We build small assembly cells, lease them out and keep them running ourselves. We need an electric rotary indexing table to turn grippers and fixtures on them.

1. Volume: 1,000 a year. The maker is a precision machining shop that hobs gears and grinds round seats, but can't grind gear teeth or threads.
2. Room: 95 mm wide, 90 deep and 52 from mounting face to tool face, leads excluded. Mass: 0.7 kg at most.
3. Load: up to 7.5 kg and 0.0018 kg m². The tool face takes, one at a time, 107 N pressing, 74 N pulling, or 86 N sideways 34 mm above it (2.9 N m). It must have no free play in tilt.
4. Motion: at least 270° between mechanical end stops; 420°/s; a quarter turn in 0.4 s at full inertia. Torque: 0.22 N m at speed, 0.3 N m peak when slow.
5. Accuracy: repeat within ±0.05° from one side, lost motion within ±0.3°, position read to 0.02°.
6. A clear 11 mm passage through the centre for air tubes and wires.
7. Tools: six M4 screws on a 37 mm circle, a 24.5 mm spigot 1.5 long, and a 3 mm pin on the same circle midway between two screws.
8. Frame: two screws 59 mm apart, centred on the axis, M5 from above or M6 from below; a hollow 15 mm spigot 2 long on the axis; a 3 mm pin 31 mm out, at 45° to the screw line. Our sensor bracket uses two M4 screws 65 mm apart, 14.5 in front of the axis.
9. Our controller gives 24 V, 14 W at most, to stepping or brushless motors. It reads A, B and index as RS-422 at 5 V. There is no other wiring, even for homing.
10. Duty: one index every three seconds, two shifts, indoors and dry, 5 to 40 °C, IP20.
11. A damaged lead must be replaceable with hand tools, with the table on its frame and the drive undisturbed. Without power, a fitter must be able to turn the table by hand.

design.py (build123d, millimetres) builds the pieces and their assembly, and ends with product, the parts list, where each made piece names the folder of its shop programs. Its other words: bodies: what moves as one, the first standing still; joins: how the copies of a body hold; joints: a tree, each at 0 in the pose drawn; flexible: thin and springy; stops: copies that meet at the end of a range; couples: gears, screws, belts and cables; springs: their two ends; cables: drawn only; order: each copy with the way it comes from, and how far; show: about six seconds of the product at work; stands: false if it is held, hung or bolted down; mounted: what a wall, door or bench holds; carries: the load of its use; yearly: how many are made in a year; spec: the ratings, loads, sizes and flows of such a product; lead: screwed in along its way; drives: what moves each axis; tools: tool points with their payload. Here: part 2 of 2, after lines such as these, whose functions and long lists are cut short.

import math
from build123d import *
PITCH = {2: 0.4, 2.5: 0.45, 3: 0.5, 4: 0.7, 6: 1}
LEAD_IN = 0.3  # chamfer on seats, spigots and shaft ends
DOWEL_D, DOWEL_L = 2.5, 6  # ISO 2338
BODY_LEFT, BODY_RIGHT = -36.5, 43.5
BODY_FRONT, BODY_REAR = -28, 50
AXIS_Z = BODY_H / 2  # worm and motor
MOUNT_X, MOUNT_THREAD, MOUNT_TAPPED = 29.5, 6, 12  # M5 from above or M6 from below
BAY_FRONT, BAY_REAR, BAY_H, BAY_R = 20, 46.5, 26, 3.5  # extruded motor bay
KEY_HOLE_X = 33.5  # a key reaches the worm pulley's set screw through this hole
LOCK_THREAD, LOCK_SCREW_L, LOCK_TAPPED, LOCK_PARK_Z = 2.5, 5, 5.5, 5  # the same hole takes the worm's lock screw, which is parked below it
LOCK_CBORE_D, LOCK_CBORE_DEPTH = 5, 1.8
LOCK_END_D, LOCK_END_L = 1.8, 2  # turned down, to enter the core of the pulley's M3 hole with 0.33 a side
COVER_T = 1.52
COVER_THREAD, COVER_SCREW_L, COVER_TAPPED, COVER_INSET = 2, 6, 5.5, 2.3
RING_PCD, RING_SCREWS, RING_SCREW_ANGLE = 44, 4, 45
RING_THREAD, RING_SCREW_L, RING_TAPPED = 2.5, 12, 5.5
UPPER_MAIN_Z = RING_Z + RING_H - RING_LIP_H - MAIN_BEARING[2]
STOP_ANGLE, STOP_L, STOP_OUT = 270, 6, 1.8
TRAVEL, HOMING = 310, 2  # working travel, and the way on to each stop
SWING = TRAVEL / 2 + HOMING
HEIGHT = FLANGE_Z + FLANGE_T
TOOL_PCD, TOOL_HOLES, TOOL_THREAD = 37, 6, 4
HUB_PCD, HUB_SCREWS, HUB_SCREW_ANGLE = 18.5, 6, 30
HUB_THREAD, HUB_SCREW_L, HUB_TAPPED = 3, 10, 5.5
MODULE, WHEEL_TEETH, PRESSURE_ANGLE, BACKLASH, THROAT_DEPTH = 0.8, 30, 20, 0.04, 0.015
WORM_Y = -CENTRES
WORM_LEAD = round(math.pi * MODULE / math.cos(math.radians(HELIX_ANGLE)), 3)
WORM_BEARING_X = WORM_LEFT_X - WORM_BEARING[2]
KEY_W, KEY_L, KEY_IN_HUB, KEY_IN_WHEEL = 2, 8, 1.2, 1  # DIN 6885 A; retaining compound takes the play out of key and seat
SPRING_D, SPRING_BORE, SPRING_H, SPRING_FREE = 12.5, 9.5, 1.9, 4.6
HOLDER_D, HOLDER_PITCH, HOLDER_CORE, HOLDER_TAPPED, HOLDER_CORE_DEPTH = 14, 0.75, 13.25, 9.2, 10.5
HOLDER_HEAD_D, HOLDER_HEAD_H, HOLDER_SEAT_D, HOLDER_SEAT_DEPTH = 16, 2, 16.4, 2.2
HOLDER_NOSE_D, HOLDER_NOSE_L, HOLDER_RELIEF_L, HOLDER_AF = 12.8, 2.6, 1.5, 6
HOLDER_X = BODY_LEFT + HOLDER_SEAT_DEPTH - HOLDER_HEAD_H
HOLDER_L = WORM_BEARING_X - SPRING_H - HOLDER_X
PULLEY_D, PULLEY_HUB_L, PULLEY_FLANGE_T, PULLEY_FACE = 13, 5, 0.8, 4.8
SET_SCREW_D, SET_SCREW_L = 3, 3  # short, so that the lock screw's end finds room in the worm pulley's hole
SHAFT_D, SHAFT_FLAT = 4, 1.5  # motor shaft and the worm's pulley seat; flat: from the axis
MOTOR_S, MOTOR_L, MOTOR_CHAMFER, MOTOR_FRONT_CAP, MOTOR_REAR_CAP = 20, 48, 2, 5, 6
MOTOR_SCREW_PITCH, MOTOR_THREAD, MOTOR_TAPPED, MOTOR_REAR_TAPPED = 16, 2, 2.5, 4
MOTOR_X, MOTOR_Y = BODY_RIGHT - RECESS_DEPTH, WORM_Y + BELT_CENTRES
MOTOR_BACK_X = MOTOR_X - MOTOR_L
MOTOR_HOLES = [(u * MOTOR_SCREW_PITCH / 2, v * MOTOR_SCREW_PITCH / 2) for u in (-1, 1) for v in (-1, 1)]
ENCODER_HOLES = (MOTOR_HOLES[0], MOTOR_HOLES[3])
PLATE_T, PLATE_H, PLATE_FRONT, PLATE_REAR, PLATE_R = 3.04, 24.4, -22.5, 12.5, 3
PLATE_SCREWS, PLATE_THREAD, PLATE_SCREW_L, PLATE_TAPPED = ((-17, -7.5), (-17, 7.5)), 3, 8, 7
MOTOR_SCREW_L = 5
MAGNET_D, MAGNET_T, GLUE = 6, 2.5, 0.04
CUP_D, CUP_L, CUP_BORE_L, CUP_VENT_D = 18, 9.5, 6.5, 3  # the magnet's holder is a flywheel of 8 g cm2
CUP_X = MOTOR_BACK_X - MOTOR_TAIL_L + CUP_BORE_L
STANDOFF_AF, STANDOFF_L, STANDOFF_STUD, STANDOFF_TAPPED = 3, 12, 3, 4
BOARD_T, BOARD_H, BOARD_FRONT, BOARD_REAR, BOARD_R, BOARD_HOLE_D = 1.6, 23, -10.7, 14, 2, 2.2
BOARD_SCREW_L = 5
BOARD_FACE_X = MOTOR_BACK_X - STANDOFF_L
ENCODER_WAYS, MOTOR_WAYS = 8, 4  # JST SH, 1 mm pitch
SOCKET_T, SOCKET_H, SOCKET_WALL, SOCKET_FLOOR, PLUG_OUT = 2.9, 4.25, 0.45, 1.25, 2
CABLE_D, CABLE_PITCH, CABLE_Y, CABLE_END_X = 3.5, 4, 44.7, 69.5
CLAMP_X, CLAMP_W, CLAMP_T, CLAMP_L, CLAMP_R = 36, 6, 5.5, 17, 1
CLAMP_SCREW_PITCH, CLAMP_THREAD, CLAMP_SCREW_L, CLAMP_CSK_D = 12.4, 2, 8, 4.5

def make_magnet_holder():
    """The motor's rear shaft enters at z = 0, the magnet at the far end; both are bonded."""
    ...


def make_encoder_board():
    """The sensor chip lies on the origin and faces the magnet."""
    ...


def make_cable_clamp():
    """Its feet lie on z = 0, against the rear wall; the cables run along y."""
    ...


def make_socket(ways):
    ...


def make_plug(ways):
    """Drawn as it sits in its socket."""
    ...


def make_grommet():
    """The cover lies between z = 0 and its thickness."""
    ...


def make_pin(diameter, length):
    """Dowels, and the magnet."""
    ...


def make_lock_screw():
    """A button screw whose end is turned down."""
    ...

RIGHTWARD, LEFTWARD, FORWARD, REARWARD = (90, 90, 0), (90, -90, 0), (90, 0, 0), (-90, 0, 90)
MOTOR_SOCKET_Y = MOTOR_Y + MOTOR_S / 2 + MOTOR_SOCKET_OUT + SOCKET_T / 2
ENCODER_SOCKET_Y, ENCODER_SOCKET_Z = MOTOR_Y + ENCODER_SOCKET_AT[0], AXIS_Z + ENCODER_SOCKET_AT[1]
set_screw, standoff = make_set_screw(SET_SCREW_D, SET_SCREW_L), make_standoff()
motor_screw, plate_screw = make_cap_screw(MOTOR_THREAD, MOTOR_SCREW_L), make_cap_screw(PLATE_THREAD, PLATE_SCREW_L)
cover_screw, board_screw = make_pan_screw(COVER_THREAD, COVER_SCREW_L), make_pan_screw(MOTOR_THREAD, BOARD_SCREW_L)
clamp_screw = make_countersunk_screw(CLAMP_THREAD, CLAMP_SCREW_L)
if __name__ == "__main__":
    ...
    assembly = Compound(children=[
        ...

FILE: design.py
        Location((MOTOR_BACK_X, MOTOR_SOCKET_Y, AXIS_Z), RIGHTWARD) * make_plug(MOTOR_WAYS),  # Motor plug-1
        *[Location((MOTOR_X + PLATE_T, MOTOR_Y + u, AXIS_Z + v), RIGHTWARD) * motor_screw for u, v in MOTOR_HOLES],  # Motor screw
        Location((CUP_X, MOTOR_Y, AXIS_Z), LEFTWARD) * make_magnet_holder(),  # Magnet holder-1
        Location((CUP_X - CUP_L, MOTOR_Y, AXIS_Z), RIGHTWARD) * make_pin(MAGNET_D, MAGNET_T),  # Encoder magnet-1
        *[Location((MOTOR_BACK_X, MOTOR_Y + u, AXIS_Z + v), LEFTWARD) * standoff for u, v in ENCODER_HOLES],  # Standoff
        Location((BOARD_FACE_X - BOARD_T, MOTOR_Y, AXIS_Z), RIGHTWARD) * make_encoder_board(),  # Encoder board-1
        *[Location((BOARD_FACE_X - BOARD_T, MOTOR_Y + u, AXIS_Z + v), LEFTWARD) * board_screw for u, v in ENCODER_HOLES],  # Board screw
        Location((BOARD_FACE_X, ENCODER_SOCKET_Y, ENCODER_SOCKET_Z), RIGHTWARD) * make_socket(ENCODER_WAYS),  # Encoder socket-1
        Location((BOARD_FACE_X, ENCODER_SOCKET_Y, ENCODER_SOCKET_Z), RIGHTWARD) * make_plug(ENCODER_WAYS),  # Encoder plug-1
        Location((CLAMP_X, BAY_REAR, AXIS_Z), REARWARD) * make_cable_clamp(),  # Cable clamp-1
        *[Location((CLAMP_X, BODY_REAR, AXIS_Z + k * CLAMP_SCREW_PITCH / 2), REARWARD) * clamp_screw for k in (-1, 1)],  # Clamp screw
        Location((BODY_RIGHT, CABLE_Y, AXIS_Z), RIGHTWARD) * make_grommet(),  # Grommet-1
        Location((KEY_HOLE_X, BODY_FRONT + LOCK_CBORE_DEPTH, LOCK_PARK_Z), FORWARD) * make_lock_screw(),  # Lock screw-1
    ])


def copies(name, count):
    return [f"{name}-{k + 1}" for k in range(count)]


def thread(male, d, pitch, start, end):
    return {"male": male, "d": d, "pitch": pitch, "from": list(start), "to": list(end)}


def put(names, way, travel):
    return {"put": names, "from": way, "travel": travel}


def bearing_rings(name, number):
    return [f"{name} bearing outer ring-{number}", f"{name} bearing inner ring-{number}"]


def cable(socket_x, y, z, out_z):
    """From a plug, behind the motor, under the clamp and through the grommet."""
    along = [1, 0, 0]
    points = [[socket_x + SOCKET_H + PLUG_OUT, y, z], [MOTOR_BACK_X + SOCKET_H + 2 * PLUG_OUT, CABLE_Y - LEAD_IN, z]]
    points += [[x, CABLE_Y, out_z] for x in (MOTOR_X - MOTOR_FRONT_CAP, CLAMP_X, BODY_RIGHT + COVER_T, CABLE_END_X)]
    return {"d": CABLE_D, "finish": "light grey plastic", "through": [["frame", point, along] for point in points]}


UP, DOWN, LEFT, RIGHT, FRONT, REAR = [0, 0, 1], [0, 0, -1], [-1, 0, 0], [1, 0, 0], [0, -1, 0], [0, 1, 0]
STEPPER = "NEMA 8 stepper motor, 20 x 48, double shaft 4 with flat, rear holes for an encoder, 4-way socket, 24 V 0.6 A, 0.045 N m"
MAIN_PAIR = "angular contact ball bearing 71805 AC, 25 x 37 x 7, shielded, one of a matched back-to-back pair, 100 N preload"
MOTOR_PARTS = ["Motor front cap-1", "Motor stator-1", "Motor rear cap-1", "Motor rotor-1", "Motor socket-1"]
MOTOR_PITCH = PITCH[MOTOR_THREAD]
MATT, BRIGHT = "matt aluminium", "aluminium"
PULLEY = {"material": "aluminium 6061", "finish": BRIGHT,
          "threads": [thread(False, SET_SCREW_D, PITCH[SET_SCREW_D], (-PULLEY_D / 2, 0, PULLEY_HUB_L / 2), (-SHAFT_FLAT, 0, PULLEY_HUB_L / 2))]}

product = {
    "name": "Electric rotary table, high-rigidity version",
    "yearly": 1000,
    "pieces": {
        "Body": {"folder": "body", "material": "aluminium 6063-T6", "finish": MATT,
                 "threads": [thread(False, HOLDER_D, HOLDER_PITCH, (BODY_LEFT + HOLDER_SEAT_DEPTH, WORM_Y, AXIS_Z),
                                    (BODY_LEFT + HOLDER_TAPPED, WORM_Y, AXIS_Z)),
                             thread(False, LOCK_THREAD, PITCH[LOCK_THREAD], (KEY_HOLE_X, BODY_FRONT + LOCK_CBORE_DEPTH, LOCK_PARK_Z),
                                    (KEY_HOLE_X, BODY_FRONT + LOCK_CBORE_DEPTH + LOCK_TAPPED, LOCK_PARK_Z))]},
        "Left cover": {"folder": "left_cover", "material": "aluminium 5052-H32", "finish": MATT},
        "Right cover": {"folder": "right_cover", "material": "aluminium 5052-H32", "finish": MATT},
        "Bearing ring": {"folder": "bearing_ring", "material": "aluminium 6061-T6", "finish": BRIGHT},
        "Flange": {"folder": "flange", "material": "aluminium 6061-T6", "finish": BRIGHT},
        "Hub": {"folder": "hub", "material": "stainless steel 303", "finish": "stainless steel"},
        "Worm wheel": {"folder": "worm_wheel", "material": "phosphor bronze", "finish": "bronze"},
        "Worm": {"folder": "worm", "material": "case-hardening steel 16MnCr5", "finish": "ground steel"},
        "Bearing holder": {"folder": "bearing_holder", "material": "aluminium 6061-T6", "finish": BRIGHT,
                           "threads": [thread(True, HOLDER_D, HOLDER_PITCH, (0, 0, HOLDER_HEAD_H + HOLDER_RELIEF_L), (0, 0, HOLDER_L - HOLDER_NOSE_L))]},
        "Stop buffer": {"folder": "stop_buffer", "material": "TPU", "finish": "black plastic"},  # 90 Shore A
        "Motor plate": {"folder": "motor_plate", "material": "aluminium 5052-H32", "finish": MATT},
        "Magnet holder": {"folder": "magnet_holder", "material": "brass C360", "finish": "brass"},
        "Encoder board": {"folder": "encoder_board", "material": "FR4", "finish": "green plastic"},
        "Cable clamp": {"folder": "cable_clamp", "material": "aluminium 6061-T6", "finish": BRIGHT},
        "Main bearing outer ring": {"bought": MAIN_PAIR, "material": "bearing steel 100Cr6", "finish": "ground steel", "grams": 14.5},
        "Main bearing inner ring": {"bought": MAIN_PAIR, "material": "bearing steel 100Cr6", "finish": "ground steel", "grams": 7.5},
        "Lower bearing outer ring": {"bought": "BEARING 6803", "grams": 5.3},
        "Lower bearing inner ring": {"bought": "BEARING 6803", "grams": 2.7},
        "Worm bearing outer ring": {"bought": "BEARING 695", "grams": 1.7},
        "Worm bearing inner ring": {"bought": "BEARING 695", "grams": 0.7},
        "Pulley bearing outer ring": {"bought": "BEARING 624", "grams": 2.2},
        "Pulley bearing inner ring": {"bought": "BEARING 624", "grams": 0.9},
        "Wave spring": {"bought": f"crest-to-crest wave spring {SPRING_D} x {SPRING_BORE}, 3 turns, free length {SPRING_FREE}, 67 N at {SPRING_H}",
                        "material": "stainless spring steel 301", "finish": "stainless steel", "grams": 0.4},
        "Motor front cap": {"bought": STEPPER, "material": "die-cast aluminium", "finish": "aluminium", "grams": 5,
                            "threads": [thread(False, MOTOR_THREAD, MOTOR_PITCH, (x, y, 0), (x, y, -MOTOR_TAPPED)) for x, y in MOTOR_HOLES]},
        "Motor stator": {"bought": STEPPER, "material": "laminated steel", "finish": "black paint", "grams": 76},
        "Motor rear cap": {"bought": STEPPER, "material": "die-cast aluminium", "finish": "aluminium", "grams": 5,
                           "threads": [thread(False, MOTOR_THREAD, MOTOR_PITCH, (x, y, -MOTOR_L), (x, y, MOTOR_REAR_TAPPED - MOTOR_L)) for x, y in ENCODER_HOLES]},
        "Motor rotor": {"bought": STEPPER, "material": "stainless steel 303", "finish": "ground steel", "grams": 24},
        "Motor socket": {"bought": STEPPER, "material": "PA6", "finish": "white plastic", "grams": 0.1},
        "Motor plug": {"bought": "JST SHR-04V plug, 4 ways, 1 A, on the motor cable", "material": "PA6", "finish": "white plastic", "grams": 0.1},
        "Encoder socket": {"bought": "JST BM08B-SRSS socket, 8 ways, 1 A", "material": "PA6", "finish": "white plastic", "grams": 0.1},
        "Encoder plug": {"bought": "JST SHR-08V plug, 8 ways, 1 A, on the encoder cable", "material": "PA6", "finish": "white plastic", "grams": 0.1},
        "Encoder magnet": {"bought": "MAGNET 6x2.5"},  # magnetised across its diameter
        "Standoff": {"bought": "male-female hexagon standoff M2 x 12 + 3, 3 across flats, brass", "material": "brass", "finish": "brass", "grams": 0.8,
                     "threads": [thread(True, MOTOR_THREAD, MOTOR_PITCH, (0, 0, 0), (0, 0, -STANDOFF_STUD)),
                                 thread(False, MOTOR_THREAD, MOTOR_PITCH, (0, 0, STANDOFF_L), (0, 0, STANDOFF_L - STANDOFF_TAPPED))]},
        "Worm pulley": {"bought": "timing pulley GT2, 16 teeth, 4 mm belt, bore 4, one flange", "grams": 2.5, **PULLEY},
        "Motor pulley": {"bought": "timing pulley GT2, 16 teeth, 4 mm belt, bore 4, two flanges", "grams": 2.8, **PULLEY},
        "Belt": {"bought": "timing belt round-tooth 2 mm, 4 wide, endless, 128 long, 64 teeth", "material": "rubber", "finish": "black rubber",
                 "grams": 0.6, "flexible": True},
        "Grommet": {"bought": "split oval rubber grommet for a 9 x 5 slot, two holes of 3.5, 1.5 mm panel", "material": "rubber NBR",
                    "finish": "black rubber", "grams": 0.2, "flexible": True},
        "Flange dowel": {"bought": f"ISO2338 {DOWEL_D}x{DOWEL_L}"},
        "Ring dowel": {"bought": f"ISO2338 {DOWEL_D}x{DOWEL_L}"},
        "Stop pin": {"bought": f"hardened dowel pin {DOWEL_D} m6 x {STOP_L}, steel, ISO 8734", "material": "hardened steel, 60 HRC",
                     "finish": "ground steel", "grams": 0.2},
        "Wheel key": {"bought": f"parallel key DIN6885 A {KEY_W} x {KEY_W} x {KEY_L}, steel C45", "material": "steel C45", "finish": "bright steel", "grams": 0.24},
        "Cover screw": {"bought": f"ISO7045 M{COVER_THREAD}x{COVER_SCREW_L}", "finish": "stainless steel"},
        "Ring screw": {"bought": f"ISO7380 M{RING_THREAD}x{RING_SCREW_L}", "finish": "stainless steel"},
        "Flange screw": {"bought": f"ISO4762 M{HUB_THREAD}x{HUB_SCREW_L}", "finish": "stainless steel"},
        "Motor screw": {"bought": f"ISO4762 M{MOTOR_THREAD}x{MOTOR_SCREW_L}"},
        "Plate screw": {"bought": f"ISO4762 M{PLATE_THREAD}x{PLATE_SCREW_L}"},
        "Board screw": {"bought": f"ISO7045 M{MOTOR_THREAD}x{BOARD_SCREW_L}"},
        "Clamp screw": {"bought": f"ISO10642 M{CLAMP_THREAD}x{CLAMP_SCREW_L}", "finish": "stainless steel"},
        "Set screw": {"bought": f"ISO4026 M{SET_SCREW_D}x{SET_SCREW_L}"},
        "Lock screw": {"bought": f"button head screw M{LOCK_THREAD} x {LOCK_SCREW_L}, stainless, its end then turned to {LOCK_END_D} over {LOCK_END_L}",
                       "material": "stainless steel", "finish": "stainless steel", "grams": 0.3,
                       "threads": [thread(True, LOCK_THREAD, PITCH[LOCK_THREAD], (0, 0, 0), (0, 0, LOCK_END_L - LOCK_SCREW_L))]},
    },
    "bodies": {
        "frame": ["Body-1"],
        "table": ["Flange-1", "Hub-1", "Worm wheel-1", "Wheel key-1", "Flange dowel-1", "Stop pin-1", "Lower bearing inner ring-1",
                  *copies("Main bearing inner ring", 2), *copies("Flange screw", HUB_SCREWS)],
        "worm": ["Worm-1", "Worm pulley-1", "Set screw-1", "Worm bearing inner ring-1", "Pulley bearing inner ring-1"],
        "rotor": ["Motor rotor-1", "Motor pulley-1", "Set screw-2", "Magnet holder-1", "Encoder magnet-1"],
    },
    "joins": [
        ["Worm wheel-1", "Hub-1", "glue"], ["Wheel key-1", "Hub-1", "glue"],
        ["Flange dowel-1", "Hub-1", "press"], ["Ring dowel-1", "Body-1", "press"], ["Stop pin-1", "Flange-1", "press"],
        ["Stop buffer-1", "Bearing ring-1", "press"], ["Stop buffer-2", "Bearing ring-1", "press"],
        ["Lower bearing outer ring-1", "Body-1", "glue"],
        ["Worm bearing inner ring-1", "Worm-1", "press"],
        ["Magnet holder-1", "Motor rotor-1", "glue"], ["Encoder magnet-1", "Magnet holder-1", "glue"],
        ["Encoder socket-1", "Encoder board-1", "solder"],
        # the plugs hold by the friction of their contacts and ribs, and pull out by hand
        ["Encoder plug-1", "Encoder socket-1", "press"], ["Motor plug-1", "Motor socket-1", "press"],
        ["Grommet-1", "Right cover-1", "snap"],
    ],
    "joints": [
        {"name": "table", "type": "hinge", "on": "frame", "moves": "table", "at": [0, 0, UPPER_MAIN_Z], "axis": UP, "range": [-SWING, SWING]},
        {"name": "worm", "type": "hinge", "on": "frame", "moves": "worm", "at": [0, WORM_Y, AXIS_Z], "axis": RIGHT},
        {"name": "rotor", "type": "hinge", "on": "frame", "moves": "rotor", "at": [MOTOR_X, MOTOR_Y, AXIS_Z], "axis": RIGHT},
    ],
    "stops": [{"joint": "table", "at": end, "between": ["Stop pin-1", name]} for end, name in zip((-SWING, SWING), copies("Stop buffer", 2))],
    "springs": [{"copy": "Wave spring-1", "from": ["frame", [HOLDER_X + HOLDER_L, WORM_Y, AXIS_Z]], "to": ["frame", [WORM_BEARING_X, WORM_Y, AXIS_Z]]}],
    "couples": [
        {"follows": "worm", "drive": "table", "ratio": -WHEEL_TEETH, "between": ["Worm-1", "Worm wheel-1"]},
        {"follows": "rotor", "drive": "worm", "between": ["Motor pulley-1", "Worm pulley-1"], "belt": "Belt-1"},
    ],
    # Slow, at a friction of 0.10, belt and worm pass on 48% at 30:1: less the bearings' drag, half of the motor's 0.045 N m gives 0.29 N m and
    # two thirds 0.40 (0.24 and 0.32 at breakaway, 0.145). At 2,100 rpm, or 420 degrees a second, a third is left and the friction is 0.06: 0.23 N m.
    # The rated 0.0018 kg m2 takes 0.09 N m at 3,000 degrees a second squared. At the worm it is 20 g cm2, against 13 of rotor, pulleys and
    # flywheel, so that the mesh brakes it without locking up to a friction of 0.17.
    "drives": [{"joint": "table", "by": ["Motor stator-1", "Motor rotor-1"], "rated": 0.22, "peak": 0.3, "speed": 420, "brake": False}],
    "tools": [{"on": "Flange-1", "at": [0, 0, HEIGHT], "payload_kg": 7.5}],  # by the thrust rating of 74 N; a wide load meets the inertia limit first
    # Rails, both from the separate controller, whose stop button cuts the first:
    #   24 V, 0.6 A a phase: chopper driver -> upper cable (A+, A-, B+, B-) -> Motor plug -> stepper
    #   5 V, 100 mA: encoder input -> lower cable (shielded twisted pairs: 5 V and 0 V; A, B and index as RS-422) -> Encoder plug -> Encoder board
    # There is no brake, switch or fan: the table touches a buffer at 30 degrees a second and backs off, and the encoder's first index is home.
    # A lead is changed with motor and belt in place: with the covers, the clamp and the encoder board off, its plug is reached from the left.
    "cables": [
        cable(MOTOR_BACK_X, MOTOR_SOCKET_Y, AXIS_Z, AXIS_Z + CABLE_PITCH / 2),
        cable(BOARD_FACE_X, ENCODER_SOCKET_Y, ENCODER_SOCKET_Z, AXIS_Z - CABLE_PITCH / 2),
    ],
    # Screws, set screws and the holder go in with medium threadlocker, the lock screw without; the flange's screws take 0.5 N m.
    # The gear chamber takes 2 g of synthetic low-friction worm gear grease, which is renewed through the worm's bore.
    "order": [
        {"put": ["Body-1"]},
        put(["Ring dowel-1"], UP, 8),
        put(bearing_rings("Lower", 1), UP, 35),
        put(bearing_rings("Pulley", 1), LEFT, 70),
        {"group": "spindle", "steps": [
            {"put": ["Hub-1"]}, put(["Wheel key-1"], RIGHT, 10), put(["Worm wheel-1"], DOWN, 25), put(["Flange dowel-1"], UP, 8),
            put(bearing_rings("Main", 1), UP, 20), put(bearing_rings("Main", 2), UP, 12)]},
        put(["@spindle"], UP, 35),
        {"group": "ring", "steps": [{"put": ["Bearing ring-1"]}, put(copies("Stop buffer", 2), UP, 8)]},
        put(["@ring"], UP, 15),
        put(copies("Ring screw", RING_SCREWS), UP, 20),
        {"group": "worm shaft", "steps": [{"put": ["Worm-1"]}, put(bearing_rings("Worm", 1), LEFT, 10)]},
        {**put(["@worm shaft"], LEFT, 85), "lead": WORM_LEAD, "at": [0, WORM_Y, AXIS_Z]},
        put(["Wave spring-1"], LEFT, 15),
        put(["Bearing holder-1"], LEFT, 15),
        {"group": "flange", "steps": [{"put": ["Flange-1"]}, put(["Stop pin-1"], DOWN, 10)]},
        put(["@flange"], UP, 15),
        put(copies("Flange screw", HUB_SCREWS), UP, 20),
        {"group": "encoder", "steps": [{"put": ["Encoder board-1"]}, put(["Encoder socket-1"], RIGHT, 8), put(["Encoder plug-1"], RIGHT, 8)]},
        {"group": "motor", "steps": [
            {"put": MOTOR_PARTS}, put(["Motor plate-1"], RIGHT, 20), put(copies("Motor screw", 4), RIGHT, 20),
            put(["Motor pulley-1"], RIGHT, 15), put(["Set screw-2"], FRONT, 10),
            put(copies("Standoff", 2), LEFT, 15), put(["Magnet holder-1"], LEFT, 15), put(["Encoder magnet-1"], LEFT, 6),
            put(["@encoder"], LEFT, 15), put(copies("Board screw", 2), LEFT, 10), put(["Motor plug-1"], RIGHT, 8)]},
        put(["@motor"], RIGHT, 85),
        put(copies("Plate screw", 2), RIGHT, 25),
        {"group": "worm pulley", "steps": [{"put": ["Worm pulley-1"]}, put(["Set screw-1"], FRONT, 10)]},
        put(["@worm pulley"], RIGHT, 18),
        # the belt is looped over the motor's pulley, slid onto the worm's with the index half a turn off the buffer, and tensioned by the plate
        put(["Belt-1"], RIGHT, 10),
        put(["Cable clamp-1"], RIGHT, 15),
        put(copies("Clamp screw", 2), REAR, 12),
        {"group": "cable cover", "steps": [{"put": ["Right cover-1"]}, put(["Grommet-1"], RIGHT, 6)]},
        put(["@cable cover"], RIGHT, 30),  # the leads are laid in from the cover's rear edge, and the grommet is closed round them
        put(["Left cover-1"], LEFT, 15),
        put(["Cover screw-1", "Cover screw-2"], LEFT, 10),
        put(["Cover screw-3", "Cover screw-4"], RIGHT, 10),
        put(["Lock screw-1"], FRONT, 10),  # parked; it locks the worm from the hole above
    ],
    "show": [
        {"move": {"table": -TRAVEL / 2}, "seconds": 1},
        {"move": {"table": -90}, "seconds": 0.8},
        {"move": {"table": 0}, "seconds": 0.8},
        {"move": {"table": 90}, "seconds": 0.8},
        {"move": {"table": TRAVEL / 2}, "seconds": 0.8},
        {"move": {"table": -TRAVEL / 2}, "seconds": 1.2},
        {"move": {"table": 0}, "seconds": 1},
    ],
    "carries": [{"on": ["Flange-1"], "newtons": 107}],
    "stands": False,
    "mounted": ["Body-1"],
    "spec": {
        "size": [None, BODY_REAR - BODY_FRONT, HEIGHT], "grams": 600, "volts": 24, "watts": 14, "ip": 20,
        "mates": [["Flange-1", f"PCD {TOOL_PCD}"], ["Body-1", f"M{MOUNT_THREAD}"]],
        "loads": [{"on": "Flange-1", "newtons": 86, "way": REAR, "at": [0, 0, HEIGHT + 34]},  # with the rated tilting moment, 2.9 N m
                  {"on": "Flange-1", "newtons": 74, "way": UP, "at": [0, 0, HEIGHT]},
                  {"joint": "table", "newton_metres": 0.3}],
    },
}
